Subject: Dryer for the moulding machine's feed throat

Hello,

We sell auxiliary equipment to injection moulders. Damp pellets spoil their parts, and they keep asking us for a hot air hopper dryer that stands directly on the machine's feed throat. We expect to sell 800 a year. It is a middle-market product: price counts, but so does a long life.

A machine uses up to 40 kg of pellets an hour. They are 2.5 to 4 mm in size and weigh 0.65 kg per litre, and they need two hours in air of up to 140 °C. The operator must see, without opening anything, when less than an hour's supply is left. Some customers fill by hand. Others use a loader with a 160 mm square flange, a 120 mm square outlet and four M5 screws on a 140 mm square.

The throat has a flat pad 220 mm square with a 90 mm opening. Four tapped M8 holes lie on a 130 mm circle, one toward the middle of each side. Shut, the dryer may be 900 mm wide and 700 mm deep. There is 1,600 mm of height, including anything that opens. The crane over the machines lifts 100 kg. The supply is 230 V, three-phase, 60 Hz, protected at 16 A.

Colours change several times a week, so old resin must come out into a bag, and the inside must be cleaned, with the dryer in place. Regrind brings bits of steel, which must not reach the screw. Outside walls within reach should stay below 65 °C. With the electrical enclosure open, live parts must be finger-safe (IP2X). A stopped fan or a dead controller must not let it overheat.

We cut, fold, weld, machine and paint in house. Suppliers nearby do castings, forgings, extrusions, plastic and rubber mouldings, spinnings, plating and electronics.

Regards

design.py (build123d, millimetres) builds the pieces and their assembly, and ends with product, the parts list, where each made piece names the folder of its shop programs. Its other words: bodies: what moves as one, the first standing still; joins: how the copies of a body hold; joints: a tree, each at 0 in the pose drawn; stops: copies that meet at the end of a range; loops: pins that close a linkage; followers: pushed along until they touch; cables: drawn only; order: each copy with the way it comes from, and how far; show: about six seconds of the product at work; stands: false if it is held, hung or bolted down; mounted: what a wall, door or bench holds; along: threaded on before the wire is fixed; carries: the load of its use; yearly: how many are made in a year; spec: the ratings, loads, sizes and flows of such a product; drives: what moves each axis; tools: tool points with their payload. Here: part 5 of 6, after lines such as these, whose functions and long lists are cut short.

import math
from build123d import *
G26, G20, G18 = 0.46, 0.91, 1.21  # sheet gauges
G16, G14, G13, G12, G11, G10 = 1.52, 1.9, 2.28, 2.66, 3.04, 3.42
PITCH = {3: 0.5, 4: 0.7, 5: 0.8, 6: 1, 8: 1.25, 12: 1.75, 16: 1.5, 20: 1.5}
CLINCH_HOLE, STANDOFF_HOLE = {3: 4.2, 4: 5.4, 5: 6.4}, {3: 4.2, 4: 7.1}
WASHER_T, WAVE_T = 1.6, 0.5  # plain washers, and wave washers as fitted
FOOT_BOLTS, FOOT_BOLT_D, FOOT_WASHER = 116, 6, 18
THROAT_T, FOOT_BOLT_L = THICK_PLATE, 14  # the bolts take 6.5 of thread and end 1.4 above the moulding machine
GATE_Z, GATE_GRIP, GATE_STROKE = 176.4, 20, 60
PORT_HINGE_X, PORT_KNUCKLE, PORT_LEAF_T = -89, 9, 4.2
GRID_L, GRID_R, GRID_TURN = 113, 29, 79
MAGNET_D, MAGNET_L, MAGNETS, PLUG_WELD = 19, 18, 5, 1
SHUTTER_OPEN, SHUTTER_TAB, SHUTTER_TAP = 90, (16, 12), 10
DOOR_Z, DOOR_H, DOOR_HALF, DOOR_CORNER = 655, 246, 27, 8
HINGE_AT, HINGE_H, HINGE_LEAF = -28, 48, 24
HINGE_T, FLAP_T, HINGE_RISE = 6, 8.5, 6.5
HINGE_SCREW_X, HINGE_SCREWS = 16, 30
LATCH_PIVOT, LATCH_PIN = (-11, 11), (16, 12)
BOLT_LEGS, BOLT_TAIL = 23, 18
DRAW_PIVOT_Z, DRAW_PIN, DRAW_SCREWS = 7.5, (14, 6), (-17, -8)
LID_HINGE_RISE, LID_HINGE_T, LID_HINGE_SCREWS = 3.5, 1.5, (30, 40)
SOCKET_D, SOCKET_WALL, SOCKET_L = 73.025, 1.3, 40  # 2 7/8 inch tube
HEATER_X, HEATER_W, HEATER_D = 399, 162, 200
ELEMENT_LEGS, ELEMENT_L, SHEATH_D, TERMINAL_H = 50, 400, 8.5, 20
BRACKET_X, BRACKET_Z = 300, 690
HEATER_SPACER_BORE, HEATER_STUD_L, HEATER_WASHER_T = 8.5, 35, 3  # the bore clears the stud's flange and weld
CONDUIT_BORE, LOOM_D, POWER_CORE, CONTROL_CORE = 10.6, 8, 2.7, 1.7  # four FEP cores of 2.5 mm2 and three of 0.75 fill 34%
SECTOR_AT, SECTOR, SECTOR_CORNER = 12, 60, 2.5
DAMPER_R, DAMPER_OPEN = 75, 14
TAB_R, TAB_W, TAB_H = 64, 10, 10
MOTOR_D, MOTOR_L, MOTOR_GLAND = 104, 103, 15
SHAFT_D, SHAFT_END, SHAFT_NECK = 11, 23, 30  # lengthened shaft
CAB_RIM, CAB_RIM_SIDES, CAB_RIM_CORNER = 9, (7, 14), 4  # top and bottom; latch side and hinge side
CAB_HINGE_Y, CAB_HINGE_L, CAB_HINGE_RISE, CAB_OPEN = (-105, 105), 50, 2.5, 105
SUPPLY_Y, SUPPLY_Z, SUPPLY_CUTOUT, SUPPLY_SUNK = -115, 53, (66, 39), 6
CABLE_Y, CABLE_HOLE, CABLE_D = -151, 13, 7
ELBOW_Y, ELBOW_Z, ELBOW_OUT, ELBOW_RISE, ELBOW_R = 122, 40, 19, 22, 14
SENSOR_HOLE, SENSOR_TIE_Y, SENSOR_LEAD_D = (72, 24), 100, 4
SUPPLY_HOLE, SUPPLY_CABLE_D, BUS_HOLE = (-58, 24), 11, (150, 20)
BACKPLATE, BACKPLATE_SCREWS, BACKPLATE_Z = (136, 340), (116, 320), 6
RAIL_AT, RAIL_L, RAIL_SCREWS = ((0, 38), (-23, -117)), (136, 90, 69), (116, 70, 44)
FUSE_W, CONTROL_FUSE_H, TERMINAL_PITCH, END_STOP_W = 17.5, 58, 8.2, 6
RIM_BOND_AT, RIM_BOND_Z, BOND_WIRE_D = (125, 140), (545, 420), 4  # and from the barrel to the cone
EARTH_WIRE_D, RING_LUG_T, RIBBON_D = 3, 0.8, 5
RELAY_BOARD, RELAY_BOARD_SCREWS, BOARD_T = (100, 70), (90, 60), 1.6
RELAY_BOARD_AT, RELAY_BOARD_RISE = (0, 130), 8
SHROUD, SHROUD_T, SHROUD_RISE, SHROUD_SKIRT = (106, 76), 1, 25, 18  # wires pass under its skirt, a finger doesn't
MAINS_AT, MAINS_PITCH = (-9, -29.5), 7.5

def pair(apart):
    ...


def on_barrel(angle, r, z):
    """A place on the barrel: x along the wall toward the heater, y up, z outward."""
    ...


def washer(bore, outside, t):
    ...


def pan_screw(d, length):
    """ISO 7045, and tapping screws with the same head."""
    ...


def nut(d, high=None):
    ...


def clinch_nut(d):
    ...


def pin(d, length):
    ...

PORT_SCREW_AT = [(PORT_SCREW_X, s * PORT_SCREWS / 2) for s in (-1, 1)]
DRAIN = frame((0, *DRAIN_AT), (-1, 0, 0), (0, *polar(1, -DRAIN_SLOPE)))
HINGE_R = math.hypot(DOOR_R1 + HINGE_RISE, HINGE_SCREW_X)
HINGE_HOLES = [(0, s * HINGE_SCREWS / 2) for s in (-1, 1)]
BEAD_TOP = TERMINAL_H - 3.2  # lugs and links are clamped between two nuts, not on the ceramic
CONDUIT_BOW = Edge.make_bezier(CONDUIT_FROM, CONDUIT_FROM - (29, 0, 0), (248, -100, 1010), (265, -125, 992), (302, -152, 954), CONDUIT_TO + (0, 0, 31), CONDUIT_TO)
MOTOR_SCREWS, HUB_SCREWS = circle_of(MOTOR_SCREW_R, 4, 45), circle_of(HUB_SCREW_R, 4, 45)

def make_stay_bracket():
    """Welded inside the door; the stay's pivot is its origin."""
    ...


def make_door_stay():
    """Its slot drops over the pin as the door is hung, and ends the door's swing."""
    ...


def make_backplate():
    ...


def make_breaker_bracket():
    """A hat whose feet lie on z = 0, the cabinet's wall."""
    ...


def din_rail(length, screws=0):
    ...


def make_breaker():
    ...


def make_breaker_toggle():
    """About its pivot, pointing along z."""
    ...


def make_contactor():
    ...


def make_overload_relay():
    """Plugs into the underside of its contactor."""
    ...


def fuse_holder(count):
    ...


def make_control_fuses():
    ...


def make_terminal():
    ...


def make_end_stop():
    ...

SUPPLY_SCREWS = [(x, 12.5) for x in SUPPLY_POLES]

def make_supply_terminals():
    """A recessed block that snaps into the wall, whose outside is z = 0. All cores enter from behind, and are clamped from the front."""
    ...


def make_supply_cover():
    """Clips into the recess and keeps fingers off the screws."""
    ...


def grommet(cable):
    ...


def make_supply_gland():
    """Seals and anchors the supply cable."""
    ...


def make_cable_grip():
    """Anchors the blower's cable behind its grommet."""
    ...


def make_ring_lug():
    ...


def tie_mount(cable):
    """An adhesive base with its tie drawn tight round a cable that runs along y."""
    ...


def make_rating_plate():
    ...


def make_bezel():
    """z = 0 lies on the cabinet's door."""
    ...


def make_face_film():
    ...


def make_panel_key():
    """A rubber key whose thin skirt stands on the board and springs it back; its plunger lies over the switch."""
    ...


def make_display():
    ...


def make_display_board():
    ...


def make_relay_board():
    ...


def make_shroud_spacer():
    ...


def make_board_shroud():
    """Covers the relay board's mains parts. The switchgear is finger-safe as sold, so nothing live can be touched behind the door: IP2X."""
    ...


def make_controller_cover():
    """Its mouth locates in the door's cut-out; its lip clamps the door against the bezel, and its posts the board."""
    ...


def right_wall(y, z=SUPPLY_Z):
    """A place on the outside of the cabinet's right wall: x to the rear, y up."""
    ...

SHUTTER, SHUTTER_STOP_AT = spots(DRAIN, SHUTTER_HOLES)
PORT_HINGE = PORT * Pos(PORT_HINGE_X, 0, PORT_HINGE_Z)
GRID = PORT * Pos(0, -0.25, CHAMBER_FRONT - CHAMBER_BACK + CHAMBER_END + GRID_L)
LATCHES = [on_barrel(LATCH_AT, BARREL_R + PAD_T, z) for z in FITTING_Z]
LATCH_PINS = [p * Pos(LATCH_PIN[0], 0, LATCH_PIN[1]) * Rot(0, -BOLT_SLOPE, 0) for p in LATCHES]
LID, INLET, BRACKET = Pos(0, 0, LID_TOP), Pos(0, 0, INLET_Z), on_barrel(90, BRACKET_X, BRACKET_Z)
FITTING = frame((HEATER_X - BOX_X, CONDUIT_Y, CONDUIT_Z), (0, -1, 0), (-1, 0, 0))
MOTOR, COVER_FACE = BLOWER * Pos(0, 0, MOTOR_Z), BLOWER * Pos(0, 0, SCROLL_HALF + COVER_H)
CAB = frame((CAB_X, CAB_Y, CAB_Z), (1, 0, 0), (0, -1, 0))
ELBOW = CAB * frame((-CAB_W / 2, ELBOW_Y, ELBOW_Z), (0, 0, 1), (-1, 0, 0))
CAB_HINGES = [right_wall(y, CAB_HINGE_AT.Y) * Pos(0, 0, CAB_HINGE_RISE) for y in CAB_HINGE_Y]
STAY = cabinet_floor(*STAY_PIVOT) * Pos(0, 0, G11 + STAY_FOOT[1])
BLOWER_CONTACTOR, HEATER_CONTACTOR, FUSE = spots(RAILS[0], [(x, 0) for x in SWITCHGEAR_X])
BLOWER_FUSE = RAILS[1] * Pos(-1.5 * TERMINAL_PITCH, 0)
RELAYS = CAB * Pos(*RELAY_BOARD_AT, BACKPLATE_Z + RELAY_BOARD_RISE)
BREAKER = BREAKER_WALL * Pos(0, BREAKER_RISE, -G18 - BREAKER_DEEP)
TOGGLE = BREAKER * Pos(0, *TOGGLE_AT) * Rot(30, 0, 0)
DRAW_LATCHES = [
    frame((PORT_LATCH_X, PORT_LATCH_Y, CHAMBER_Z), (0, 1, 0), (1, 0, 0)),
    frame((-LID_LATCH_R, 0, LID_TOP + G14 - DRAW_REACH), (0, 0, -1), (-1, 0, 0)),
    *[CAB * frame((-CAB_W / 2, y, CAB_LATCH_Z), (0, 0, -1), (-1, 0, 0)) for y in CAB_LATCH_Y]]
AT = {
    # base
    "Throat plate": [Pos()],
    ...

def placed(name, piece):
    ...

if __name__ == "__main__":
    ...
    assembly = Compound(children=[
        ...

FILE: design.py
        *placed("Door stay", make_door_stay()),  # Door stay
        *placed("Stay bracket", make_stay_bracket()),  # Stay bracket
        *placed("Stay stud", pin(5, 10)),  # Stay stud
        *placed("Stay spring", washer(5.3, 10, WAVE_T)),  # Stay spring
        *placed("Stay nut", nut(5, 6.2)),  # Stay nut
        *placed("Backplate standoff", washer(4, STANDOFF_HOLE[4], BACKPLATE_Z)),  # Backplate standoff
        *placed("Backplate", make_backplate()),  # Backplate
        *placed("Backplate screw", pan_screw(4, 6)),  # Backplate screw
        *placed("Contactor rail", din_rail(RAIL_L[0], RAIL_SCREWS[0])),  # Contactor rail
        *placed("Terminal rail", din_rail(RAIL_L[1], RAIL_SCREWS[1])),  # Terminal rail
        *placed("Rail screw", pan_screw(4, 6)),  # Rail screw
        *placed("Rail nut", clinch_nut(4)),  # Rail nut
        *placed("Blower contactor", make_contactor()),  # Blower contactor
        *placed("Heater contactor", make_contactor()),  # Heater contactor
        *placed("Overload relay", make_overload_relay()),  # Overload relay
        *placed("Fuse holder", make_control_fuses()),  # Fuse holder
        *placed("Blower fuse holder", fuse_holder(3)),  # Blower fuse holder
        *placed("Earth terminal", make_terminal()),  # Earth terminal
        *placed("End stop", make_end_stop()),  # End stop
        *placed("Board standoff", washer(3, STANDOFF_HOLE[3], RELAY_BOARD_RISE)),  # Board standoff
        *placed("Relay board", make_relay_board()),  # Relay board
        *placed("Board shroud", make_board_shroud()),  # Board shroud
        *placed("Shroud spacer", make_shroud_spacer()),  # Shroud spacer
        *placed("Board screw", pan_screw(3, 6)),  # Board screw
        *placed("Breaker bracket", make_breaker_bracket()),  # Breaker bracket
        *placed("Breaker rail", din_rail(RAIL_L[2], RAIL_SCREWS[2])),  # Breaker rail
        *placed("Breaker rail screw", pan_screw(4, 6)),  # Breaker rail screw
        *placed("Breaker rail nut", clinch_nut(4)),  # Breaker rail nut
        *placed("Breaker", make_breaker()),  # Breaker
        *placed("Breaker toggle", make_breaker_toggle()),  # Breaker toggle
        *placed("Bracket screw", pan_screw(2.9, 6.5)),  # Bracket screw
        *placed("Supply terminals", make_supply_terminals()),  # Supply terminals
        *placed("Supply screw", pan_screw(5, 8)),  # Supply screw
        *placed("Supply cover", make_supply_cover()),  # Supply cover
        *placed("Supply gland", make_supply_gland()),  # Supply gland
        *placed("Supply gland nut", nut(20)),  # Supply gland nut
        *placed("Sensor grommet", grommet(SENSOR_LEAD_D)),  # Sensor grommet
        *placed("Bus grommet", grommet(0)),  # Bus grommet
        *placed("Grommet", grommet(CABLE_D)),  # Grommet
        *placed("Cable grip", make_cable_grip()),  # Cable grip
        *placed("Grip screw", pan_screw(2.9, 9.5)),  # Grip screw
        *placed("Rating plate", make_rating_plate()),  # Rating plate
        *placed("Earth stud", pin(4, 10)),  # Earth stud
        *placed("Earth lug", make_ring_lug()),  # Earth lug
        *placed("Earth nut", nut(4)),  # Earth nut
        *placed("Wire tie", tie_mount(EARTH_WIRE_D)),  # Wire tie
        *placed("Ribbon tie", tie_mount(RIBBON_D)),  # Ribbon tie
        *placed("Sensor tie", tie_mount(SENSOR_LEAD_D)),  # Sensor tie
        *placed("Bezel", make_bezel()),  # Bezel
        *placed("Face film", make_face_film()),  # Face film
        *placed("Start key", make_panel_key()),  # Start key
        *placed("Panel key", make_panel_key()),  # Panel key
        *placed("Display", make_display()),  # Display
        *placed("Display board", make_display_board()),  # Display board
        *placed("Controller cover", make_controller_cover()),  # Controller cover
        *placed("Controller screw", pan_screw(2.9, 25)),  # Controller screw
    ])


# ---------------------------------------------------------------- product

SS, DC01, S235, A356 = "stainless steel 304", "steel DC01", "mild steel S235", "aluminium A356"
WOOL, WOOL_FINISH = "felt", "white felt"  # needled glass-fibre felt, to 550 C; the lagging's is sold faced with foil
HARD_SS = "stainless steel 17-4PH"  # hardened clinch nuts (type SP), for stainless sheet to 90 HRB
SPONGE = "silicone"
WHITE, STAINLESS, ZINC, BLACK, GREY, SILICONE = "#ebebf0 paint", "stainless steel", "zinc steel", "black plastic", "grey plastic", "light grey rubber"
PORT_HINGE_UNIT = "stainless butt hinge 30 mm, leaves tapped M4"
DOOR_HINGE_UNIT = "black die-cast butt hinge 48 x 48"
LID_HINGE_UNIT = "stainless butt hinge 60 x 48"
LATCH_UNIT = "over-centre toggle latch, 1600 N"
DRAW_UNIT = "stainless over-centre draw latch with T-hook, 90 mm"
MOTOR_UNIT = "three-phase induction motor 230 V 60 Hz 120 W, 3400 rpm, sealed ball bearings"
STARTER_UNIT = "motor starter: contactor 3-pole 9 A, coil 230 V, 1 NO auxiliary, with overload relay 0.63 to 1 A"
SUPPLY_UNIT = "recessed snap-in mains terminal block, 3 poles and earth, 32 A"
BREAKER_UNIT = "circuit breaker switch 3-pole 25 A 230 V with shunt trip"


def made(material, finish, **more):
    return {"material": material, "finish": finish, **more}


def bought(name, grams=None, material=None, finish=None, **more):
    return {key: value for key, value in dict(bought=name, grams=grams, material=material, finish=finish, **more).items() if value}


def tapped(d, start, end, male=False):
    return {"male": male, "d": d, "pitch": PITCH[d], "from": start, "to": end}


def leaf_threads(side):
    top = PORT_KNUCKLE / 2
    return [tapped(4, (x - PORT_HINGE_X, y, side * top), (x - PORT_HINGE_X, y, side * (top - PORT_LEAF_T))) for x, y in PORT_SCREW_AT]


def weld_stud(d, length, grams):
    """ISO 13918, copper-flashed."""
    return bought(f"weld stud M{d} x {length}", grams, S235, "copper", threads=[tapped(d, (0, 0, 0), (0, 0, length), male=True)])


M16_MALE = tapped(16, (0, 0, 0), (0, 0, -8), male=True)

PIECES = {
    # base
    "Throat plate": made(S235, ZINC),
    "Base": made(A356, WHITE),
    "Foot washer": bought("large washer DIN 9021, 6.4 x 18", 2.8, S235, ZINC),
    "Foot bolt": bought(f"ISO4017 M{FOOT_BOLT_D}x{FOOT_BOLT_L}"),
    "Drain shutter": made(SS, STAINLESS),
    "Shutter stud": bought("ROD M5x18"),
    "Shutter spring": bought("DIN137 M5"),
    "Shutter nut": bought("ISO7040 M5"),
    "Shutter pin": bought("ISO2338 3x12"),
    "Slide gate": made(SS, STAINLESS),
    "Gate stop": bought("ISO4762 M4x8", finish=STAINLESS),
    "Gate stop nut": bought("ISO4032 M4", finish=STAINLESS),
    "Grid plate": made(SS, STAINLESS),
    "Magnet tube": made(SS, STAINLESS),
    "Tube plug": made(SS, STAINLESS),
    "Magnet": bought(f"samarium-cobalt disc magnet {MAGNET_D} x {MAGNET_L}, to 300 C", 43, "magnet SmCo", "steel"),
    "Pole disc": made(S235, ZINC),
    "Magnet spring": bought("stainless crest-to-crest wave spring 18 x 13, free height 5.7, 7 N/mm", 0.6, SS, STAINLESS),
    "Magnet door": made(A356, WHITE),
    "Magnet glass": made("borosilicate glass 3.3", "clear"),
    "Magnet door ring": bought("ORING 94x4", material="silicone", finish=SILICONE),
    "Magnet hinge leaf": bought(PORT_HINGE_UNIT, 19, SS, STAINLESS, threads=leaf_threads(-1)),
    "Magnet hinge flap": bought(PORT_HINGE_UNIT, 16, SS, STAINLESS, threads=leaf_threads(1)),
    "Magnet door screw": bought("ISO7045 M4x10"),
    "Magnet hinge screw": bought("ISO7045 M4x10"),
    "Draw latch base": bought(DRAW_UNIT, 6, SS, STAINLESS),
    "Draw latch lever": bought(DRAW_UNIT, 12, SS, STAINLESS),
    "Draw latch hook": bought(DRAW_UNIT, 5, SS, STAINLESS),
    "Draw latch screw": bought("ISO7045 M3x6"),
    # cones and rims
    "Outer cone": made(DC01, WHITE),
    "Cone ring": made(S235, WHITE),
    "Cone bolt": bought("ISO4017 M8x20"),
    "Inner cone": made(SS, STAINLESS),
    "Cone spout": made(SS, STAINLESS),
    "Spout seal": made(SPONGE, SILICONE),
    "Cone seal": made(SPONGE, SILICONE),
    "Rim ring": made(S235, WHITE),
    "Rim spacer": made(SS, STAINLESS),
    "Rim bolt": bought("ISO4017 M6x16"),
    # barrel
    "Bottom ring": made(SS, STAINLESS),
    "Barrel liner": made(SS, STAINLESS),
    "Barrel wool": made(WOOL, WOOL_FINISH),
    "Barrel skin": made(DC01, WHITE),
    "Seam strap": made(DC01, WHITE),
    "Seam rivet": bought("stainless blind rivet ISO 15983, 3 x 6", 0.5, SS, STAINLESS),
    "Top ring": made(SS, WHITE),
    "Lid standoff": made(SS, WHITE),
    "Door jamb": made(SS, STAINLESS),
    "Door sill": made(SS, STAINLESS),
    "Door flange": made(SS, STAINLESS),
    "Wall spacer": made(SS, STAINLESS),
    "Hinge pad": made(S235, WHITE),
    "Latch pad": made(S235, WHITE),
    "Heater bracket": made(S235, WHITE),
    "Lid latch bracket": made(S235, WHITE),
    # door
    "Door": made(DC01, WHITE),
    "Door liner": made(SS, STAINLESS),
    "Plug side": made(SS, STAINLESS),
    "Plug end": made(SS, STAINLESS),
    "Sight tube": made(SS, STAINLESS),
    "Door wool": made(WOOL, WOOL_FINISH),
    "Door seal": made(SPONGE, SILICONE),
    "Window seal": made("silicone", "black rubber"),
    "Window pane": made("PSU", "clear"),
    "Window frame": made(SS, STAINLESS),
    "Window screw": bought("ISO7045 M4x10", finish=STAINLESS),
    "Window nut": bought("CLINCH M4"),
    "Door hinge leaf": bought(DOOR_HINGE_UNIT, 55, "zinc", "black paint"),
    "Door hinge flap": bought(DOOR_HINGE_UNIT, 65, "zinc", "black paint", threads=[tapped(4, (HINGE_SCREW_X, y, -HINGE_RISE), (HINGE_SCREW_X, y, FLAP_T - HINGE_RISE - 1.5)) for _, y in HINGE_HOLES]),
    "Leaf screw": bought("ISO10642 M4x10", finish=STAINLESS),
    "Flap screw": bought("ISO7380 M4x8", finish=STAINLESS),
    "Latch base": bought(LATCH_UNIT, 18, DC01, ZINC),
    "Latch lever": bought(LATCH_UNIT, 30, DC01, ZINC),
    "Latch grip": bought(LATCH_UNIT, 8, "PVC", "#d0101e plastic"),
    "Latch pin": bought(LATCH_UNIT, 11, S235, ZINC),
    "Latch screw": bought("ISO7045 M4x6"),
    "U bolt": bought("latch U-bolt M4, legs 23 apart", 17, S235, ZINC, threads=[tapped(4, (BOLT_TAIL, s * BOLT_LEGS / 2, 0), (-14, s * BOLT_LEGS / 2, 0), male=True) for s in (-1, 1)]),
    "Lock nut": bought("ISO4032 M4"),
    "Draw nut": bought("ISO4032 M4"),
    "Latch keeper": bought("catch plate for U-bolt latch", 9, DC01, ZINC),
    "Keeper rivet": bought("RIVET 3x4.3"),
    # lid
    "Lid seal": made(SPONGE, "black rubber"),
    "Fixed lid": made(SS, WHITE),
    "Lid stiffener": made(SS, STAINLESS),
    "Hinged lid": made(SS, WHITE),
    "Lid bolt": bought("ISO4017 M6x16"),
    "Lid hinge leaf": bought(LID_HINGE_UNIT, 25, SS, STAINLESS),
    "Lid hinge flap": bought(LID_HINGE_UNIT, 22, SS, STAINLESS),
    "Lid leaf screw": bought("ISO7045 M4x6"),
    "Lid flap screw": bought("ISO7045 M4x6"),
    "Lid leaf nut": bought("CLINCH M4", material=HARD_SS, finish=STAINLESS),
    "Lid flap nut": bought("CLINCH M4", material=HARD_SS, finish=STAINLESS),
    "Lid keeper": made(SS, WHITE),
    "Port nut": bought("CLINCH M5", material=HARD_SS, finish=STAINLESS),
    "Loader gasket": made("silicone", SILICONE),
    "Loader plate": made(SS, WHITE),
    "Loader bolt": bought("ISO4017 M5x10"),
    "Exhaust screen": made(SS, STAINLESS),
    "Exhaust flange": made(SS, WHITE),
    "Exhaust stub": made(SS, WHITE),
    "Exhaust bolt": bought("ISO4017 M5x10"),
    # air inlet, down pipe and diffuser
    "Down pipe": made(SS, STAINLESS),
    "Pipe flange": made(SS, STAINLESS),
    "Diffuser socket": made(SS, STAINLESS),
    "Socket bolt": bought("ISO4017 M6x90", finish=STAINLESS),
    "Socket nut": bought("stainless all-metal lock nut M6, DIN 980", 2.5, SS, STAINLESS, threads=[tapped(6, (0, 0, 0), (0, 0, 6))]),
    "Diffuser hood": made(SS, STAINLESS),
    "Diffuser ring": made(SS, STAINLESS),
    "Diffuser cone": made(SS, STAINLESS),
    "Diffuser screw": bought("ISO7045 M4x8", finish=STAINLESS),
    "Inlet flange": made(A356, "aluminium"),
    "Inlet bolt": bought("ISO4017 M8x35"),
    "Inlet nut": bought("ISO4032 M8"),
    "Inlet ring": bought("ORING 69x3", material="rubber FKM"),
    "Inlet lagging": made(WOOL, "aluminium"),
    "Lagging clip": bought("worm-drive hose clip DIN 3017, 90 to 110 x 9", 30, SS, STAINLESS),
    "Thermocouple": bought("type K thermocouple probe, M8, to 400 C", 14, SS, STAINLESS, threads=[tapped(8, (0, 0, 0), (0, 0, -8), male=True)]),
    # heater
    "Heater floor": made(S235, WHITE),
    "Duct seal": made(SPONGE, SILICONE),
    "Heater duct": made(SS, STAINLESS),
    "Air baffle": made(SS, STAINLESS),
    "Duct back": made(SS, STAINLESS),
    "Heater outlet": made(SS, STAINLESS),
    "Heater deck": made(DC01, WHITE),
    "Deck nut": bought("CLINCH M4"),
    "Side board": made("ceramic fibre board", "white ceramic"),
    "End board": made("ceramic fibre board", "white ceramic"),
    "Outlet board": made("ceramic fibre board", "white ceramic"),
    "Heater back": made(DC01, WHITE),
    "Heater jacket": made(DC01, WHITE),
    "Cabinet rail": made(S235, WHITE),
    "Heater stud": weld_stud(6, HEATER_STUD_L, 7),
    "Heater spacer": made("free-cutting steel 11SMnPb30", ZINC),
    "Heater washer": bought("thick washer DIN 7349, 6.4 x 17 x 3", 4.6, S235, ZINC),
    "Heater nut": bought("ISO7040 M6"),
    "Element gasket": made("mica sheet", "grey card"),
    "Element plate": made(SS, STAINLESS),
    "Roof board": made("ceramic fibre board", "white ceramic"),
    "Roof tray": made(SS, STAINLESS),
    "Element": bought("finned tubular heating element 115 V 1000 W, +0/-5%", 480, SS, STAINLESS,
                      threads=[tapped(d, (s * ELEMENT_LEGS / 2, 0, z0), (s * ELEMENT_LEGS / 2, 0, z1), male=True) for s in (-1, 1) for d, z0, z1 in ((12, 0, 12), (4, BEAD_TOP, TERMINAL_H + 7))]),
    "Element nut": bought("ISO4035 M12"),
    "Back nut": bought("ISO4032 M4"),
    "Fusible link": bought("fusible link, thermal fuse 250 V 20 A 138 C: bismuth-tin strip between nickel-plated copper tabs", 4.7, "copper", "nickel"),
    "Element lug": bought("nickel-plated ring terminal M4, to 340 C", 0.6, "copper", "nickel"),
    "Terminal washer": bought("stainless conical spring washer DIN 6796, 4.3 x 9 x 1, free height 1.3", 0.4, SS, STAINLESS),
    "Terminal nut": bought("ISO4032 M4"),
    "Overheat protector": bought("stem thermostat cut-out with change-over contact, 250 V 10 A, 180 C, M8", 22, "steatite", "white ceramic", threads=[tapped(8, (0, 0, 0), (0, 0, -12), male=True)]),
    "Protector nut": bought("ISO4032 M8"),
    "Element plate screw": bought("ISO7045 M4x8"),
    "Heater cap": made(DC01, WHITE),
    "Cap screw": bought("TAPPING 4.2x9.5"),
    "Conduit fitting": bought("straight conduit gland M16 x 1.5", 8, "PA6", BLACK, threads=[M16_MALE]),
    "Conduit elbow": bought("90 degree conduit gland M16 x 1.5", 12, "PA6", BLACK, threads=[M16_MALE]),
    "Gland nut": bought("gland lock nut M16 x 1.5", 2, "PA6", BLACK, threads=[tapped(16, (0, 0, 0), (0, 0, 4))]),
    "Conduit": bought("corrugated conduit hose 15 mm", 10, "PA6", BLACK, flexible=True),
    # blower
    "Motor scroll": made(A356, WHITE),
    "Inlet scroll": made(A356, WHITE),
    "Scroll screw": bought("ISO7045 M4x12"),
    "Motor shield": made(DC01, WHITE),
    "Vent ring": made(DC01, WHITE),
    "Shield flange": made(DC01, WHITE),
    "Shield screw": bought("ISO7045 M4x8"),
    "Motor case": bought(MOTOR_UNIT, 3100, DC01, WHITE, threads=[tapped(5, (x, y, 0), (x, y, -10)) for x, y in MOTOR_SCREWS]),
    "Motor shaft": bought(MOTOR_UNIT, 900, "steel C45", "steel", threads=[tapped(4, (0, 0, SHAFT_NECK + SHAFT_END), (0, 0, SHAFT_NECK + SHAFT_END - 10))]),
    "Motor screw": bought("ISO7045 M5x12"),
    "Shaft key": bought("parallel key DIN 6885 A 4 x 4 x 16", 2, "steel C45", "steel"),
    "Impeller hub": made("aluminium 6061-T6", "aluminium"),
    "Impeller disc": made(DC01, ZINC),
    "Impeller blade": made(DC01, ZINC),
    "Impeller ring": made(DC01, ZINC),
    "Hub screw": bought("ISO7045 M4x10"),
    "Hub washer": made(S235, ZINC),
    "Shaft screw": bought("ISO4762 M4x10"),
    "Inlet screen": made(DC01, ZINC),
    "Inlet sleeve": made(DC01, ZINC),
    "Inlet cover": made(DC01, WHITE),
    "Cover screw": bought("ISO7045 M4x8"),
    "Damper": made(DC01, WHITE),
    "Damper screw": bought("ISO7045 M4x10"),
    "Damper spring": bought("DIN137 M4"),
    "Damper nut": bought("ISO10511 M4"),
    "Blower gasket": made("mica sheet", "grey card"),
    "Blower bolt": bought("ISO4762 M6x14"),
    # control cabinet
    "Cabinet back": made(DC01, WHITE),
    "Cabinet right": made(DC01, WHITE),
    "Cabinet left": made(DC01, WHITE),
    "Cabinet rim": made(DC01, WHITE),
    "Cabinet screw": bought("ISO7045 M5x8"),
    "Cabinet door": made(DC01, WHITE),
    "Cabinet seal": bought("self-adhesive EPDM foam seal strip", 3, "foam", "grey rubber"),
    "Cabinet hinge leaf": bought("weld-on lift-off hinge 50 mm, pin half", 5, S235, WHITE),
    "Cabinet hinge flap": bought("weld-on lift-off hinge 50 mm, socket half", 4, S235, WHITE),
    "Cabinet keeper": made(DC01, WHITE),
    "Cabinet latch nut": bought("CLINCH M3"),
    "Stay pad": made(S235, WHITE),
    "Stay pin": made(S235, WHITE),
    "Door stay": made(DC01, ZINC),
    "Stay bracket": made(DC01, WHITE),
    "Stay stud": weld_stud(5, 10, 1.5),
    "Stay spring": bought("DIN137 M5"),
    "Stay nut": bought("ISO7040 M5"),
    "Backplate standoff": bought("STANDOFF M4x6"),
    "Backplate": made("galvanised steel DX51D", ZINC),
    "Backplate screw": bought("ISO7045 M4x6"),
    "Contactor rail": bought("DIN rail 35 x 7.5, 136 long", 47, DC01, ZINC),
    "Terminal rail": bought("DIN rail 35 x 7.5, 90 long", 31, DC01, ZINC),
    "Rail screw": bought("ISO7045 M4x6"),
    "Rail nut": bought("CLINCH M4"),
    "Blower contactor": bought(STARTER_UNIT, 320, "PA6 V0", GREY),
    "Heater contactor": bought("contactor 3-pole 25 A, coil 230 V", 370, "PA6 V0", GREY),
    "Overload relay": bought(STARTER_UNIT, 130, "PA6 V0", GREY),
    "Fuse holder": bought("2-pole rail fuse holder, lever type, 16.4 wide, IP20, with 2 A 500 V ceramic fuses 6.3 x 32", 55, "PA6 V0", GREY),

    "Blower fuse holder": bought("3-pole rail fuse holder, IP20, with 2 A aM fuses 10 x 38", 180, "PA6 V0", GREY),
    "Earth terminal": bought("rail earth terminal block 6 mm2", 24, "PA6 V0", "green plastic"),
    "End stop": bought("rail end bracket, 6 wide", 5, "PA6 V0", GREY),
    "Board standoff": bought("STANDOFF M3x8"),
    "Relay board": made("FR4", "green plastic"),
    "Board shroud": made("PC V0", "clear"),
    "Shroud spacer": bought(f"nylon hexagon spacer M3 x {SHROUD_RISE}, male-female", 0.7, "PA6 V0", "white plastic",
                            threads=[tapped(3, (0, 0, 0), (0, 0, -6), male=True), tapped(3, (0, 0, SHROUD_RISE), (0, 0, SHROUD_RISE - 8))]),
    "Board screw": bought("ISO7045 M3x6"),
    "Breaker bracket": made("galvanised steel DX51D", ZINC),
    "Breaker rail": bought("DIN rail 35 x 7.5, 69 long", 24, DC01, ZINC),
    "Breaker rail screw": bought("ISO7045 M4x6"),
    "Breaker rail nut": bought("CLINCH M4"),
    "Breaker": bought(BREAKER_UNIT, 400, "PA6 V0", "#e4e1d6 plastic"),
    "Breaker toggle": bought(BREAKER_UNIT, 10, "PA6 V0", "#1668b4 plastic"),
    "Bracket screw": bought("TAPPING 2.9x6.5"),
    "Supply terminals": bought(SUPPLY_UNIT, 45, "PA6 V0", "#cfd2cc plastic", threads=[tapped(5, (x, y, -SUPPLY_SUNK), (x, y, -SUPPLY_SUNK - 10)) for x, y in SUPPLY_SCREWS]),
    "Supply screw": bought("ISO7045 M5x8"),
    "Supply cover": bought("clear clip-on cover of the mains terminal block", 2, "PC V0", "clear"),
    "Supply gland": bought("cable gland M20 x 1.5 with strain relief, for 7 to 13 mm", 9, "PA6", GREY, threads=[tapped(20, (0, 0, 0), (0, 0, -8), male=True)]),
    "Supply gland nut": bought("gland lock nut M20 x 1.5", 2, "PA6", GREY, threads=[tapped(20, (0, 0, 0), (0, 0, 4))]),
    "Sensor grommet": bought("rubber grommet 13 x 4", 1, "rubber EPDM", "black rubber"),
    "Bus grommet": bought("blind rubber grommet 13, pierced for the RS485 line", 1, "rubber EPDM", "black rubber"),
    "Grommet": bought("rubber grommet 13 x 7", 1, "rubber EPDM", "black rubber"),
    "Cable grip": bought("cable clamp saddle 7 mm", 3, "PA6", "white plastic"),
    "Grip screw": bought("TAPPING 2.9x9.5"),
    "Rating plate": made("aluminium 5052-H32", "aluminium"),
    "Earth stud": weld_stud(4, 10, 1),
    "Earth lug": bought("ring terminal M4 for the earth wire", 0.6, "copper", ZINC),
    "Earth nut": bought("ISO4032 M4"),
    "Wire tie": bought("adhesive mount 19 x 19 with cable tie, for 3 mm", 1, "PA6", "white plastic"),
    "Ribbon tie": bought("adhesive mount 19 x 19 with cable tie, for 5 mm", 1, "PA6", "white plastic"),
    "Sensor tie": bought("adhesive mount 19 x 19 with cable tie, for 4 mm", 1, "PA6", "white plastic"),
    "Bezel": made("ABS V0", "#d6d4c8 plastic"),
    "Face film": made("PET", "#2c363c plastic"),
    "Start key": made("silicone", "#d83a3a rubber", folder="panel_key"),
    "Panel key": made("silicone", "#a9aca6 rubber"),
    "Display": bought("backlit LCD module 5 V, 49 x 29 view", 18, "glass", "#1d2a66 plastic"),
    "Display board": made("FR4", "green plastic"),
    "Controller cover": made("ABS V0", "#d6d4c8 plastic"),
    "Controller screw": bought("TAPPING 2.9x25"),
}


def every(*names):
    """All copies of each piece named; a copy's own name stands for itself."""
    return [copy for name in names for copy in ([f"{name}-{k + 1}" for k in range(len(AT[name]))] if name in AT else [name])]


def place_of(copy):
    name, _, k = copy.rpartition("-")
    return AT[name][int(k) - 1]


def point(place, x=0, y=0, z=0):
    return [round(v, 3) for v in (place * Pos(x, y, z)).position]


def way(place, x=0, y=0, z=1):
    return [round(v, 6) for v in (place * Pos(x, y, z)).position - place.position]


def joined(how, host, *names):
    return [[copy, *every(host), how] for copy in every(*names)]


def hinge(name, at, axis, span=None, on="frame", **more):
    return {"name": name, "type": "hinge", "on": on, "moves": name, "at": at, "axis": axis, **({"range": span} if span else {}), **more}


def stop(joint, at, first, second):
    return {"joint": joint, "at": at, "between": [first, second]}


UP, DOWN, FRONT, REAR, LEFT, RIGHT = [0, 0, 1], [0, 0, -1], [0, -1, 0], [0, 1, 0], [-1, 0, 0], [1, 0, 0]


def put(names, side=None, travel=0, **more):
    return {"put": every(*names.split(", ")), **({"from": side, "travel": travel} if side else {}), **more}


def fit(names, travel=25, sign=1, after=None):
    """Steps that bring copies in along their own z; after(x, y) is the move that brings one there."""
    ways = {}
    for copy in every(*names.split(", ")):
        place = place_of(copy)
        ways.setdefault((tuple(way(place, z=sign * travel)), *([tuple(after(*point(place)[:2]))] if after else [])), []).append(copy)
    return [{"put": copies, "path": path} if after else {"put": copies, "from": [v / travel for v in path[0]], "travel": travel} for path, copies in ways.items()]


def sideways(x, y):
    return math.copysign(300, x), 0, 0


def some(name, *numbers):
    return ", ".join(f"{name}-{k}" for k in numbers)


def group(name, *steps):
    return {"group": name, "steps": list(steps)}


def earth_steps(k):
    return [step for name in ("Earth lug", "Earth nut") for step in fit(some(name, k))]


def draw_latch_steps(k):
    path = [way(DRAW_LATCHES[k - 1], -3.5, 0, 0.5), way(DRAW_LATCHES[k - 1], z=60)]
    return [put(f"Draw latch base-{k}, Draw latch lever-{k}, Draw latch hook-{k}", path=path), *fit(some("Draw latch screw", 2 * k - 1, 2 * k))]


def wire(d, colour, *through):
    """A cable through (point, direction) on the frame, or (body, point, direction)."""
    return {"d": d, "finish": f"{colour} rubber", "through": [list(p) if len(p) == 3 else ["frame", *p] for p in through]}


def via(place, at, heading):
    return point(place, *at), way(place, *heading)


DOOR_LATCHES = ("lower latch", "upper latch")
SMALL_LATCHES = ("magnet latch", "lid latch", "lower cabinet latch", "upper cabinet latch")
LEVER_OPEN, BOLT_OPEN, HOOK_OPEN = 60, 125, 75  # with its bail held clear, a lever lifts further
DOOR_OPEN, PORT_OPEN, LID_OPEN = 172, 146, 158
DAMPER_SHUT = math.degrees(math.atan2(2 * G18, TAB_R - TAB_W / 2)) - DAMPER_OPEN
DAMPER_FULL = SECTOR - DAMPER_OPEN + 1


def undone(*latches, lever=LEVER_OPEN, bail=None):
    """Levers lifted, and bails swung clear or to the angle given."""
    return {key: value for name in latches for key, value in ((name, lever), (name + " bail", bail or (BOLT_OPEN if name in DOOR_LATCHES else HOOK_OPEN)))}


BODIES = {
    "frame": [],
    "blower": every("Motor shaft", "Shaft key", "Impeller hub", "Impeller disc", "Impeller blade", "Impeller ring", "Hub screw", "Hub washer", "Shaft screw"),
    "damper": every("Damper"),
    "gate": every("Slide gate", "Gate stop", "Gate stop nut"),
    "drain": every("Drain shutter"),
    "magnet door": every("Magnet door", "Magnet glass", "Magnet door ring", "Magnet hinge flap", "Magnet door screw"),
    "magnet grid": every("Grid plate", "Magnet tube", "Tube plug", "Magnet", "Pole disc", "Magnet spring"),
    "door": every("Door", "Door liner", "Plug side", "Plug end", "Sight tube", "Door wool", "Door seal", "Window seal", "Window pane", "Window frame", "Window screw", "Window nut",
                  "Door hinge flap", "Flap screw", "Latch keeper", "Keeper rivet"),
    "lid": every("Hinged lid", "Lid hinge flap", "Lid flap screw", "Lid flap nut", "Lid keeper"),
    "cabinet door": every("Cabinet door", "Cabinet hinge flap", "Cabinet keeper", "Earth stud-1", "Earth lug-1", "Earth nut-1", "Wire tie-2", "Ribbon tie-2",
                          "Stay bracket", "Stay stud", "Stay spring", "Stay nut", "Bezel", "Face film", "Start key", "Panel key", "Display", "Display board", "Controller cover", "Controller screw"),
    "cabinet stay": every("Door stay"),
    "breaker": every("Breaker toggle"),
    **{name: [f"Latch lever-{k}", f"Latch grip-{k}"] for k, name in enumerate(DOOR_LATCHES, 1)},
    **{name + " bail": [f"Latch pin-{k}", f"U bolt-{k}", *[f"{piece} nut-{2 * k - j}" for piece in ("Lock", "Draw") for j in (0, 1)]] for k, name in enumerate(DOOR_LATCHES, 1)},
    **{name: [f"Draw latch lever-{k}"] for k, name in enumerate(SMALL_LATCHES, 1)},
    **{name + " bail": [f"Draw latch hook-{k}"] for k, name in enumerate(SMALL_LATCHES, 1)},
}

JOINTS = [
    hinge("blower", point(MOTOR), RIGHT),
    hinge("damper", point(COVER_FACE), RIGHT, [DAMPER_SHUT, DAMPER_FULL], holds_by=["Damper spring-1", "Damper-1"]),
    {"name": "gate", "type": "slide", "on": "frame", "moves": "gate", "at": [0, 0, GATE_Z], "axis": REAR, "range": [0, GATE_STROKE]},
    hinge("drain", point(SHUTTER), way(SHUTTER), [0, SHUTTER_OPEN], holds_by=["Shutter spring-1", "Drain shutter-1"]),
    hinge("magnet door", point(PORT_HINGE), DOWN, [0, PORT_OPEN], after=undone("magnet latch"), holds_by="hand"),
    {"name": "magnet grid", "type": "slide", "on": "frame", "moves": "magnet grid", "at": point(GRID), "axis": FRONT, "range": [0, GRID_L + 5], "comes_out": True,
     "after": {**undone("magnet latch"), "magnet door": PORT_OPEN}},
    hinge("door", point(on_barrel(HINGE_AT, HINGE_R, DOOR_Z)), DOWN, [0, DOOR_OPEN], after=undone(*DOOR_LATCHES), holds_by="hand"),
    hinge("lid", point(LID, z=LID_HINGE_RISE), REAR, [0, LID_OPEN], after=undone("lid latch"), holds_by="hand"),
    hinge("cabinet door", point(CAB_HINGES[0]), UP, [0, CAB_OPEN], after=undone(*SMALL_LATCHES[2:]), holds_by="hand"),
    hinge("cabinet stay", point(STAY), UP, on="cabinet door"),
    hinge("breaker", point(TOGGLE), FRONT, [0, 60], holds_by=["Breaker-1", "Breaker toggle-1"]),
]
for names, places, pivot, bail_pin, swing, piece in ((DOOR_LATCHES, LATCHES, LATCH_PIVOT, LATCH_PIN, BOLT_OPEN, "Latch"),
                                                     (SMALL_LATCHES, DRAW_LATCHES, (0, DRAW_PIVOT_Z), DRAW_PIN, HOOK_OPEN, "Draw latch")):
    for k, (name, place) in enumerate(zip(names, places), 1):
        JOINTS += [hinge(name, point(place, pivot[0], 0, pivot[1]), way(place, 0, -1, 0), [0, LEVER_OPEN], holds_by=[f"{piece} base-{k}", f"{piece} lever-{k}"]),
                   hinge(name + " bail", point(place, bail_pin[0], 0, bail_pin[1]), way(place, 0, 1, 0), [0, swing], on=name, holds_by="hand")]

# A bail rides on its keeper while the lever lifts, and is then swung clear by hand.
FOLLOWERS = [{"joint": name + " bail", "between": [bail, keeper], "pushed": True} for name, bail, keeper in zip(
    DOOR_LATCHES + SMALL_LATCHES, every("U bolt", "Draw latch hook"), every("Latch keeper", "Magnet door", "Lid keeper", "Cabinet keeper"))]

STOPS = [
    stop("gate", 0, "Gate stop-2", "Outer cone-1"), stop("gate", GATE_STROKE, "Gate stop-1", "Outer cone-1"),
    stop("damper", DAMPER_SHUT, "Damper-1", "Inlet cover-1"), stop("damper", DAMPER_FULL, "Damper-1", "Inlet cover-1"),
    stop("magnet grid", 0, "Magnet tube-1", "Base-1"), stop("magnet door", 0, "Magnet door ring-1", "Base-1"),
    stop("door", 0, "Door seal-1", "Door flange-1"), stop("lid", 0, "Hinged lid-1", "Lid seal-1"), stop("cabinet door", 0, "Cabinet door-1", "Cabinet seal-1"),
    stop("lid", LID_OPEN, "Hinged lid-1", "Exhaust stub-1"), stop("cabinet door", CAB_OPEN, "Door stay-1", "Stay pin-1"),
    stop("door", DOOR_OPEN, "Door hinge flap-1", "Door hinge leaf-1"), stop("magnet door", PORT_OPEN, "Magnet door-1", "Base-1"),
    stop("drain", 0, "Drain shutter-1", "Shutter pin-1"), stop("drain", SHUTTER_OPEN, "Drain shutter-1", "Shutter pin-1"),
]

# Welds are TIG; the seam's strap, the rims' spacers and the lid's keeper and stiffener are spot-welded, the magnet tubes' plugs laser-welded, and studs shot on with the stud gun.
# Glue is silicone adhesive, or a part's own backing. The screws of blower and diffuser, the cone's bolts and the shutter's stud are set with threadlocker for 230 C.
JOINS = [
    *joined("weld", "Grid plate-1", "Magnet tube"), *joined("weld", "Grid plate-2", "Magnet tube"),
    *[[f"Tube plug-{k + 1}", f"Magnet tube-{k % 3 + 1}", how] for k in range(6) for how in ("press", "weld")],
    *joined("glue", "Magnet door", "Magnet glass"), *joined("press", "Magnet door", "Magnet door ring"), *joined("glue", "Bottom ring", "Cone seal"),
    *joined("press", "Base", "Shutter pin"), *joined("clamp", "Inlet lagging", "Lagging clip"),
    *joined("weld", "Outer cone", "Cone ring"), *joined("weld", "Inner cone", "Cone spout"), *joined("glue", "Cone ring", "Spout seal"),
    *joined("weld", "Outer cone", "Rim ring"), *joined("weld", "Bottom ring", "Rim spacer"),
    *joined("weld", "Barrel liner", "Top ring", "Door jamb", "Door sill", "Wall spacer"), *joined("weld", "Door flange", "Door jamb", "Door sill"),
    *joined("weld", "Door sill-1", "Door jamb"), *joined("weld", "Door sill-2", "Door jamb"),
    *joined("weld", "Barrel skin", "Bottom ring", "Top ring", "Hinge pad", "Latch pad", "Heater bracket", "Lid latch bracket"),
    *joined("weld", "Barrel skin", "Seam strap"), *joined("stake", "Barrel skin", "Seam rivet"), *joined("stake", "Seam strap", "Seam rivet"),
    *joined("weld", "Door liner", "Plug side", "Plug end", "Sight tube"), *joined("weld", "Door", "Plug side", "Plug end", "Sight tube"), *joined("press", "Door", "Window nut"),
    *[[f"Keeper rivet-{k + 1}", copy, "stake"] for k in range(4) for copy in ("Door-1", f"Latch keeper-{k // 2 + 1}")],
    *joined("glue", "Door", "Door seal"), *joined("glue", "Top ring", "Lid seal"), *joined("weld", "Top ring", "Lid standoff"),
    *joined("press", "Fixed lid", "Lid leaf nut", "Port nut"), *joined("press", "Hinged lid", "Lid flap nut"),
    *joined("weld", "Fixed lid", "Lid stiffener"), *joined("weld", "Hinged lid", "Lid keeper"), *joined("weld", "Exhaust flange", "Exhaust stub"),
    *joined("weld", "Down pipe", "Pipe flange"), *joined("weld", "Diffuser hood", "Diffuser socket"), *joined("weld", "Diffuser ring", "Diffuser cone"),
    *joined("weld", "Heater duct", "Air baffle", "Duct back", "Heater deck"), *joined("weld", "Duct back", "Heater outlet", "Heater deck"),
    *joined("glue", "Heater floor", "Duct seal"), *joined("weld", "Element plate", "Roof tray"),
    *joined("weld", "Heater back", "Heater floor", "Heater deck"), *joined("weld", "Heater jacket", "Heater floor", "Heater deck", "Heater back", "Cabinet rail"),
    *joined("weld", "Heater back", "Heater stud"), *joined("press", "Heater deck", "Deck nut"), *joined("snap", "Conduit fitting", "Conduit"), *joined("snap", "Conduit elbow", "Conduit"),
    *joined("weld", "Vent ring", "Motor shield", "Shield flange"), *joined("weld", "Inlet screen", "Inlet sleeve"),
    *joined("weld", "Impeller disc", "Impeller blade"), *joined("weld", "Impeller ring", "Impeller blade"),
    *joined("weld", "Cabinet back", "Cabinet left", "Cabinet right"), *joined("weld", "Cabinet rim", "Cabinet left", "Cabinet right"),
    *joined("weld", "Cabinet right", "Cabinet left", "Cabinet hinge leaf"), *joined("weld", "Stay pad", "Cabinet left", "Cabinet right", "Cabinet rim", "Stay pin"),
    *joined("weld", "Cabinet door", "Cabinet hinge flap", "Cabinet keeper", "Stay bracket", "Earth stud-1"), *joined("weld", "Cabinet right", "Earth stud-2"), *joined("weld", "Heater back", "Earth stud-3"),
    *joined("weld", "Heater cap", "Earth stud-4"), *joined("weld", "Heater back", "Earth stud-5"), *joined("weld", "Heater bracket", "Earth stud-6"),
    *joined("weld", "Barrel skin", "Earth stud-7"), *joined("weld", "Outer cone", "Earth stud-8"),
    *joined("glue", "Cabinet right", "Wire tie-1", "Ribbon tie-1"), *joined("glue", "Cabinet door", "Wire tie-2", "Ribbon tie-2"),
    *joined("press", "Cabinet back", "Backplate standoff"), *joined("press", "Backplate", "Board standoff", "Rail nut"), *joined("press", "Breaker bracket", "Breaker rail nut"),
    *joined("weld", "Stay bracket", "Stay stud"), *joined("press", "Cabinet left", "Cabinet latch nut"), *joined("glue", "Cabinet left", "Sensor tie"), *joined("snap", "Supply terminals", "Supply cover"),
    *joined("glue", "Cabinet rim", "Cabinet seal"), *joined("glue", "Cabinet right", "Rating plate"), *joined("glue", "Bezel", "Face film"), *joined("solder", "Display board", "Display"),
    *joined("snap", "Contactor rail", "Blower contactor", "Heater contactor", "Fuse holder", "End stop-3", "End stop-4"),
    *joined("snap", "Terminal rail", "Blower fuse holder", "Earth terminal", "End stop-1", "End stop-2"),
    *joined("snap", "Breaker rail", "Breaker"), *joined("snap", "Cabinet right", "Supply terminals", "Grommet"), *joined("snap", "Cabinet left", "Sensor grommet", "Bus grommet"),
]

# Each weldment is coated before anything is screwed to it.
ORDER = [
    # base
    put("Throat plate"), put("Base", UP, 30), *fit("Foot washer", 10, after=sideways), *fit("Foot bolt", 18, after=sideways),
    group("grid", put("Grid plate-2"), put("Magnet tube", FRONT, 20), put("Grid plate-1", FRONT, 20), put(some("Tube plug", 1, 2, 3), REAR, 20),
          *[put(some(name, 3 * k + 1, 3 * k + 2, 3 * k + 3), FRONT, GRID_L) for k in range(MAGNETS) for name in ("Magnet", "Pole disc")][:-1],
          put("Magnet spring", FRONT, 20), put(some("Tube plug", 4, 5, 6), FRONT, 20)),
    put("@grid", FRONT, 170),
    put("Magnet hinge leaf, Magnet hinge flap", FRONT, 50), *fit("Magnet hinge screw"),
    group("port", put("Magnet door"), put("Magnet glass", REAR, 20), put("Magnet door ring", REAR, 20)),
    put("@port", FRONT, 50), *fit("Magnet door screw"), *draw_latch_steps(1),
    *fit("Shutter stud"), *fit("Shutter pin"), put("Drain shutter", path=[way(DRAIN, z=12), way(DRAIN, 0, 20, 20)]), *fit("Shutter spring"), *fit("Shutter nut"),
    put("Slide gate", UP, 40), *fit("Gate stop"), *fit("Gate stop nut", 10),
    # cones
    group("cone", put("Outer cone"), put("Rim ring", DOWN, 320), put("Cone ring", UP, 320), *fit("Earth stud-8"), put("Spout seal", UP, 320)),
    group("inner cone", put("Inner cone"), put("Cone spout", DOWN, 20)),
    put("@cone", UP, 30), *fit("Cone bolt", 22, after=sideways), put("@inner cone", UP, 320),
    # barrel
    group("screen cone", put("Diffuser ring"), put("Diffuser cone", DOWN, 30)),
    group("diffuser", put("Diffuser hood"), put("Diffuser socket", UP, 30), put("@screen cone", DOWN, 30), *fit("Diffuser screw")),
    group("pipe", put("Down pipe"), put("Pipe flange", RIGHT, 60), put("@diffuser", DOWN, SOCKET_L + 10), *fit("Socket bolt", 90), *fit("Socket nut")),
    group("liner", put("Barrel liner"), *[put(name, FRONT, 60) for name in ("Door sill", "Door jamb", "Door flange")], *fit("Wall spacer", 40)),
    group("skin", put("Barrel skin"), put("Seam strap", way(AT["Seam rivet"][0], z=-1), 20)),
    # The barrel is built on its top ring, and the wool wrapped round the finished liner and tied. The skin goes over it with its seam sprung 50 open,
    # 8 clear all round, and is then drawn shut with straps, riveted and welded to the rings; it is drawn shut throughout
    group("barrel", put("Top ring"), put("Lid standoff", DOWN, 20), put("@liner", DOWN, 30), put("Barrel wool", in_place="wound"),
          put("@skin", DOWN, 650), *fit("Seam rivet"), put("Bottom ring", DOWN, 30), put("Rim spacer", DOWN, 20),
          *fit("Hinge pad"), *fit("Latch pad"), *fit("Heater bracket", 60), *fit("Lid latch bracket", 40), *fit(some("Earth stud", 6, 7)), put("Cone seal", DOWN, 20)),
    put("@barrel", UP, 30), *fit("Rim bolt", after=lambda x, y: (x / 2, y / 2, 0)),
    group("inlet", put("Inlet flange"), put("Inlet ring-1", LEFT, 20), put("Inlet ring-2", RIGHT, 20)),
    put("@pipe", path=[[-40, 0, 0], [0, 0, 850]]), put("@inlet", RIGHT, 60), *fit("Inlet bolt", 50), *fit("Inlet nut", 25, after=lambda x, y: (-60, 3 * y, 260)),
    # the lagging too is wrapped on
    *fit("Inlet lagging", 40), *fit("Lagging clip", 40), *fit("Thermocouple", 50),
    # door
    group("door", put("Door"), *fit("Window nut"), *[put(name, REAR, 50) for name in ("Sight tube", "Plug end", "Plug side", "Door wool", "Door liner")],
          *fit("Latch keeper"), *fit("Keeper rivet"), put("Door seal", REAR, 50),
          put("Window seal", FRONT, 20), put("Window pane", FRONT, 20), put("Window frame", FRONT, 20), *fit("Window screw"),
          *[put(f"Door hinge leaf-{k}, Door hinge flap-{k}", way(on_barrel(HINGE_AT, 0, 0)), 30) for k in (1, 2)], *fit("Flap screw")),
    put("@door", way(on_barrel(HINGE_AT / 4, 0, 0)), 80), *fit("Leaf screw"),
    *[step for k, bail in zip((1, 2), LATCH_PINS) for step in (
        put(f"Latch base-{k}, Latch lever-{k}, Latch grip-{k}, Latch pin-{k}", way(LATCHES[0]), 40), *fit(some("Latch screw", *range(4 * k - 3, 4 * k + 1))),
        group(f"bolt {k}", put(f"U bolt-{k}"), *fit(some("Lock nut", 2 * k - 1, 2 * k), 30, -1)),
        put(f"@bolt {k}", path=[way(bail, -24, 0, 0), way(bail, 0, 0, 40)]), *fit(some("Draw nut", 2 * k - 1, 2 * k), 18))],
    # heater
    group("elements", put("Element plate"), put("Roof board", DOWN, 20), put("Roof tray", DOWN, 40), *fit("Overheat protector", 80), *fit("Protector nut", 80),
          put("Element", DOWN, 40), *fit("Element nut", 30), *fit("Back nut"), put("Fusible link, Element lug", UP, 20), *fit("Terminal washer"), *fit("Terminal nut")),
    group("heater wall", put("Heater back"), put("Heater stud", LEFT, 40), *fit(some("Earth stud", 3, 5))),
    group("deck", put("Heater deck"), *fit("Deck nut")),
    group("duct", put("Heater duct"), put("Air baffle", LEFT, 120), put("Duct back", LEFT, 40), put("Heater outlet", LEFT, 40), put("@deck", UP, 20)),
    group("heater", put("Heater floor"), put("Duct seal", UP, 20), put("@duct", UP, 20),
          put("Side board-1", FRONT, 40), put("Side board-2", REAR, 40), put("End board", RIGHT, 40), put("Outlet board", LEFT, 60),
          put("@heater wall", LEFT, 180), put("Heater jacket", path=[[G16, -G16, 0], [180, 0, 0]]), put("Cabinet rail", FRONT, 20),
          *earth_steps(3), *fit("Conduit fitting"), put("Gland nut-1", path=[[10, 0, 0], [0, 0, 50]]),
          put("Element gasket", UP, 60), put("@elements", UP, 460), *fit("Element plate screw", 50), put("Heater spacer", LEFT, 40)),
    put("@heater", RIGHT, 60),
    *[put(copy, path=[[-15, 0, 0], [0, 0, BRACKET_Z + 100 - point(place_of(copy))[2]], [0, math.copysign(250, point(place_of(copy))[1]), 0]]) for copy in every("Heater washer", "Heater nut")],
    *[step for k in (5, 6, 7, 8) for step in earth_steps(k)],
    # blower
    group("impeller", put("Impeller disc"), put("Impeller blade", RIGHT, 20), put("Impeller ring", RIGHT, 20), put("Impeller hub", LEFT, 30), *fit("Hub screw", 90)),
    group("intake", put("Inlet cover"), put("Damper", LEFT, 50), *fit("Damper screw"), *fit("Damper spring", 40), *fit("Damper nut", 40)),
    group("screen", put("Inlet screen"), put("Inlet sleeve", LEFT, 20)),
    group("shield", put("Motor shield"), put("Vent ring", RIGHT, 30), put("Shield flange", RIGHT, 30)),
    group("blower", put("Motor case, Motor shaft"), put("@shield", RIGHT, 60), *fit("Motor screw", 60), put("Shaft key", path=[[0, 8, 0], [40, 0, 0]]),
          put("Motor scroll", RIGHT, 80), *fit("Shield screw"), put("@impeller", RIGHT, 60), *fit("Hub washer", 80), *fit("Shaft screw", 80),
          put("Inlet scroll", RIGHT, 60), *fit("Scroll screw", 70), put("@screen", RIGHT, 100), put("@intake", RIGHT, 40), *fit("Cover screw", 40), put("Blower gasket", UP, 20)),
    put("@blower", path=[[0, 0, -2], [280, 0, 0]]), *fit("Blower bolt", 21, after=lambda x, y: (math.copysign(20, x - HEATER_X), math.copysign(350, y), 0)),
    # control cabinet
    group("controller", put("Display board"), put("Display", FRONT, 20)),
    group("gear", put("Backplate"), put("Board standoff", REAR, 20), *fit("Rail nut"), put("Contactor rail, Terminal rail", FRONT, 20), *fit("Rail screw"),
          put("Blower contactor, Overload relay", FRONT, 90), *[put(copy, FRONT, 90) for copy in every("Heater contactor", "Fuse holder", "End stop-3", "End stop-4", "Earth terminal")],
          put("Relay board", FRONT, 90), *fit("Shroud spacer", 90), put("Board shroud", FRONT, 90), *fit("Board screw", 90)),
    group("breaker", put("Breaker bracket"), *fit("Breaker rail nut", 80), put("Breaker rail", RIGHT, 80), *fit("Breaker rail screw", 80), put("Breaker, Breaker toggle", RIGHT, 80)),
    group("left wall", put("Cabinet left"), *fit("Cabinet latch nut")),
    group("anchor", put("Stay pad"), *fit("Stay pin")),
    group("cabinet", put("Cabinet back"), put("Backplate standoff", REAR, 20), put("Cabinet right", RIGHT, 100), put("@left wall", LEFT, 100),
          put("Cabinet hinge leaf", RIGHT, 20), *fit("Earth stud-2"), put("@anchor", FRONT, 40), put("Cabinet rim", FRONT, 20), *earth_steps(2)),
    put("@cabinet", FRONT, 140), *fit("Cabinet screw", 120), put("@gear", path=[[(CAB_RIM_SIDES[0] - CAB_RIM_SIDES[1]) / 2, 0, 5], [0, -120, 0]]), *fit("Backplate screw", 120),
    *fit("Supply gland", 12), put("Supply gland nut", path=[[7.5, 0, 0], [0, -120, 0]]), put("Blower fuse holder", FRONT, 120), put(some("End stop", 1, 2), FRONT, 120),
    # the breaker gets its leads on the bench, and goes in and comes out with them; their other ends are clamped in place
    put("@breaker", path=[[-23.5, 0, 0], [0, -120, 0]]), *fit("Bracket screw"), *fit("Supply terminals", 40), *fit("Supply screw"), *fit("Supply cover"),
    *fit("Grommet, Sensor grommet, Bus grommet", 15), *fit("Rating plate"), put("Cable grip", path=[[-CAB_RIM_SIDES[1], 0, 0], [0, -90, 0]]), *fit("Grip screw"),
    *fit("Wire tie-1, Ribbon tie-1, Sensor tie", 15), *fit("Conduit elbow", 12), *fit("Gland nut-2", 12), put("Conduit", path=[[-5, 0, 5], [0, -220, 40]]),
    group("cabinet door", put("Cabinet door"), put("Cabinet hinge flap", RIGHT, 20), put("Cabinet keeper", LEFT, 20), *fit("Earth stud-1"),
          group("pivot", put("Stay bracket"), put("Stay stud", UP, 20)), put("@pivot", REAR, 20), *fit("Door stay", 12), *fit("Stay spring", 12), *fit("Stay nut", 12),
          *earth_steps(1), *fit("Wire tie-2, Ribbon tie-2"), put("Bezel", FRONT, 20), put("Face film", FRONT, 20),
          put("Start key, Panel key", REAR, 30), put("@controller", REAR, 30), put("Controller cover", REAR, 30), *fit("Controller screw", 30)),
    put("Cabinet seal", FRONT, 20), put("@cabinet door", path=[[0, 0, 14], [0, -50, 0]]),
    *draw_latch_steps(3), *draw_latch_steps(4),
    group("cap", put("Heater cap"), *fit("Earth stud-4"), *earth_steps(4)), put("@cap", UP, 30), *fit("Cap screw"),
    # lid
    group("fixed lid", put("Fixed lid"), put("Lid stiffener", DOWN, 30), *fit("Lid leaf nut, Port nut")),
    group("hinged lid", put("Hinged lid"), put("Lid keeper", UP, 20), *fit("Lid flap nut")),
    group("exhaust", put("Exhaust flange"), put("Exhaust stub", UP, 20)),
    put("Lid seal", UP, 20), put("@fixed lid", UP, 40), *fit("Lid bolt"), put("@hinged lid", UP, 30),
    *[put(f"Lid hinge leaf-{k}, Lid hinge flap-{k}", UP, 20) for k in (1, 2, 3)], *fit("Lid leaf screw, Lid flap screw"), *draw_latch_steps(2),
    put("Loader gasket", UP, 20), put("Loader plate", UP, 20), *fit("Loader bolt"), put("Exhaust screen", UP, 20), put("@exhaust", UP, 20), *fit("Exhaust bolt", 45),
]

XP, XM, YP, YM, ZP, ZM = (1, 0, 0), (-1, 0, 0), (0, 1, 0), (0, -1, 0), (0, 0, 1), (0, 0, -1)
LOOM_START, LOOM_END = via(CAB, (-72, -50, 47), YP), via(FITTING, (0, 0, -14), ZM)
MOTOR_LEAD_END = via(CAB, (-44, -78, 74), YM)
LOOM_BRANCH = (-58, 100, 54)
BLOWER_POLE, HEATER_POLE, TRIP_POLE, FUSED_POLE, RETURN_POLE = [via(RELAYS, (MAINS_AT[0] + k * MAINS_PITCH, MAINS_AT[1], BOARD_T + 4), YP) for k in range(5)]
LUG_END, BOND_END = ((0, 12, RING_LUG_T / 2), YM), (0, 12, BOND_WIRE_D / 2)
PHASES = ("brown", "black", "grey")
SUPPLY_END = via(CAB, (-8, -64, SUPPLY_HOLE[1]), (1, -1, 0))
CONTROL_POLES = [x for x, _ in pair(TERMINAL_PITCH)]
FUSED_LINE, FUSED_RETURN = [via(FUSE, (x, -CONTROL_FUSE_H / 2, 22), YM) for x in CONTROL_POLES]
BLOWER_COIL, HEATER_COIL = [via(contactor, (-12, 38.5, 20), YM) for contactor in (BLOWER_CONTACTOR, HEATER_CONTACTOR)]
CLAMP_X, BLOWER_FUSE_X = [(CAB.inverse() * place).position.X for place in (BREAKER, BLOWER_FUSE)]
LEAD_BEND = 3.5  # diameters


def laid(d, colour, start, *turns, end):
    """A lead in the cabinet, in straight runs and round bends through corners (x, y, z)."""
    stations, through = [Vector(start[0]), *[Vector(point(CAB, *turn)) for turn in turns], Vector(end[0])], [start]
    for before, here, after in zip(stations, stations[1:], stations[2:]):
        a, b = (here - before).normalized(), (after - here).normalized()
        reach = LEAD_BEND * d * math.tan(math.radians(a.get_angle(b)) / 2)
        for at, heading in ((here - a * reach, a), (here + b * reach, b)):
            if min(math.dist(tuple(at), other[0]) for other in (through[-1], end)) > d / 2:
                through.append(via(Pos(), at, heading))
    return wire(d, colour, *through, end)


# Supply: 230 V, three-phase, 60 Hz, 16 A and earth. The site's cable, drawn from its gland inward, goes to the recessed terminals, and these feed the 25 A breaker.
# Heater, 6 kW, 15 A: breaker, heater contactor, loom in the conduit, three pairs of elements in delta; each pair lies in series with its fusible link.
# Blower, 0.12 kW, 0.7 A: breaker, three 2 A aM fuses, blower contactor, overload relay, four-core cable, motor.
# Control, 230 V between two phases, with a 2 A fuse in each. The return goes to the relay board, both coils and the shunt trip.
# The line goes to the overheat protector: cold, it feeds the relay board; hot, it drops the board and both contactors and fires the shunt trip,
# so the breaker cuts the heater without the processor, even if the contactor has welded.
# The board's three relays switch both coils, and the shunt trip on 15 C of excess. The heater's coil lies behind the blower contactor's auxiliary contact.
# The overload relay's break contact lies in the blower contactor's coil, inside the starter; its make contact goes to the relay board, and sounds the buzzer.
# The thermocouple reaches the relay board by its own lead. Display board: 5 V and signals by a ribbon.
# Earth: from the supply to the earth terminals on the backplate's rail, and from them to the motor and to studs on cabinet, door, heater box and heater cap.
# Leads of 4 mm2 go on from the heater box to the barrel's welded bracket, and from the barrel across the rims to the outer cone. Bare seats carry the earth to the inner cone, the pipe, the lid and the base.
CABLES = [
    wire(CABLE_D, "black", MOTOR_LEAD_END, via(CAB, (-15, -135, 77), (1, -1, 0)), via(CAB, (36, -150, 68), (1, 0, -0.4)), via(right_wall(CABLE_Y), (0, 0, -15), ZP), via(right_wall(CABLE_Y), (0, 0, 2), ZP),
         ([502, -160, 560], DOWN), ([470, -150, 544], [-1, 0.2, 0]), ([400, -142, 541], [-1, 0.1, -0.1]), ([352, -128, 517], [-1, 0.3, -0.9]),
         via(MOTOR, (0, MOTOR_D / 2 + 14, -MOTOR_GLAND), YM)),
    wire(LOOM_D, "white", LOOM_START, via(CAB, (-72, 72, 52), YP), via(CAB, LOOM_BRANCH, YP), via(ELBOW, (0, 0, -8), ZP), via(ELBOW, (0, 0, ELBOW_OUT - ELBOW_R), ZP),
         *[via(Pos(), CONDUIT_BOW @ u, -(CONDUIT_BOW % u)) for u in (1, 0.8, 0.6, 0.45, 0.3, 0.2, 0.1, 0)], LOOM_END),
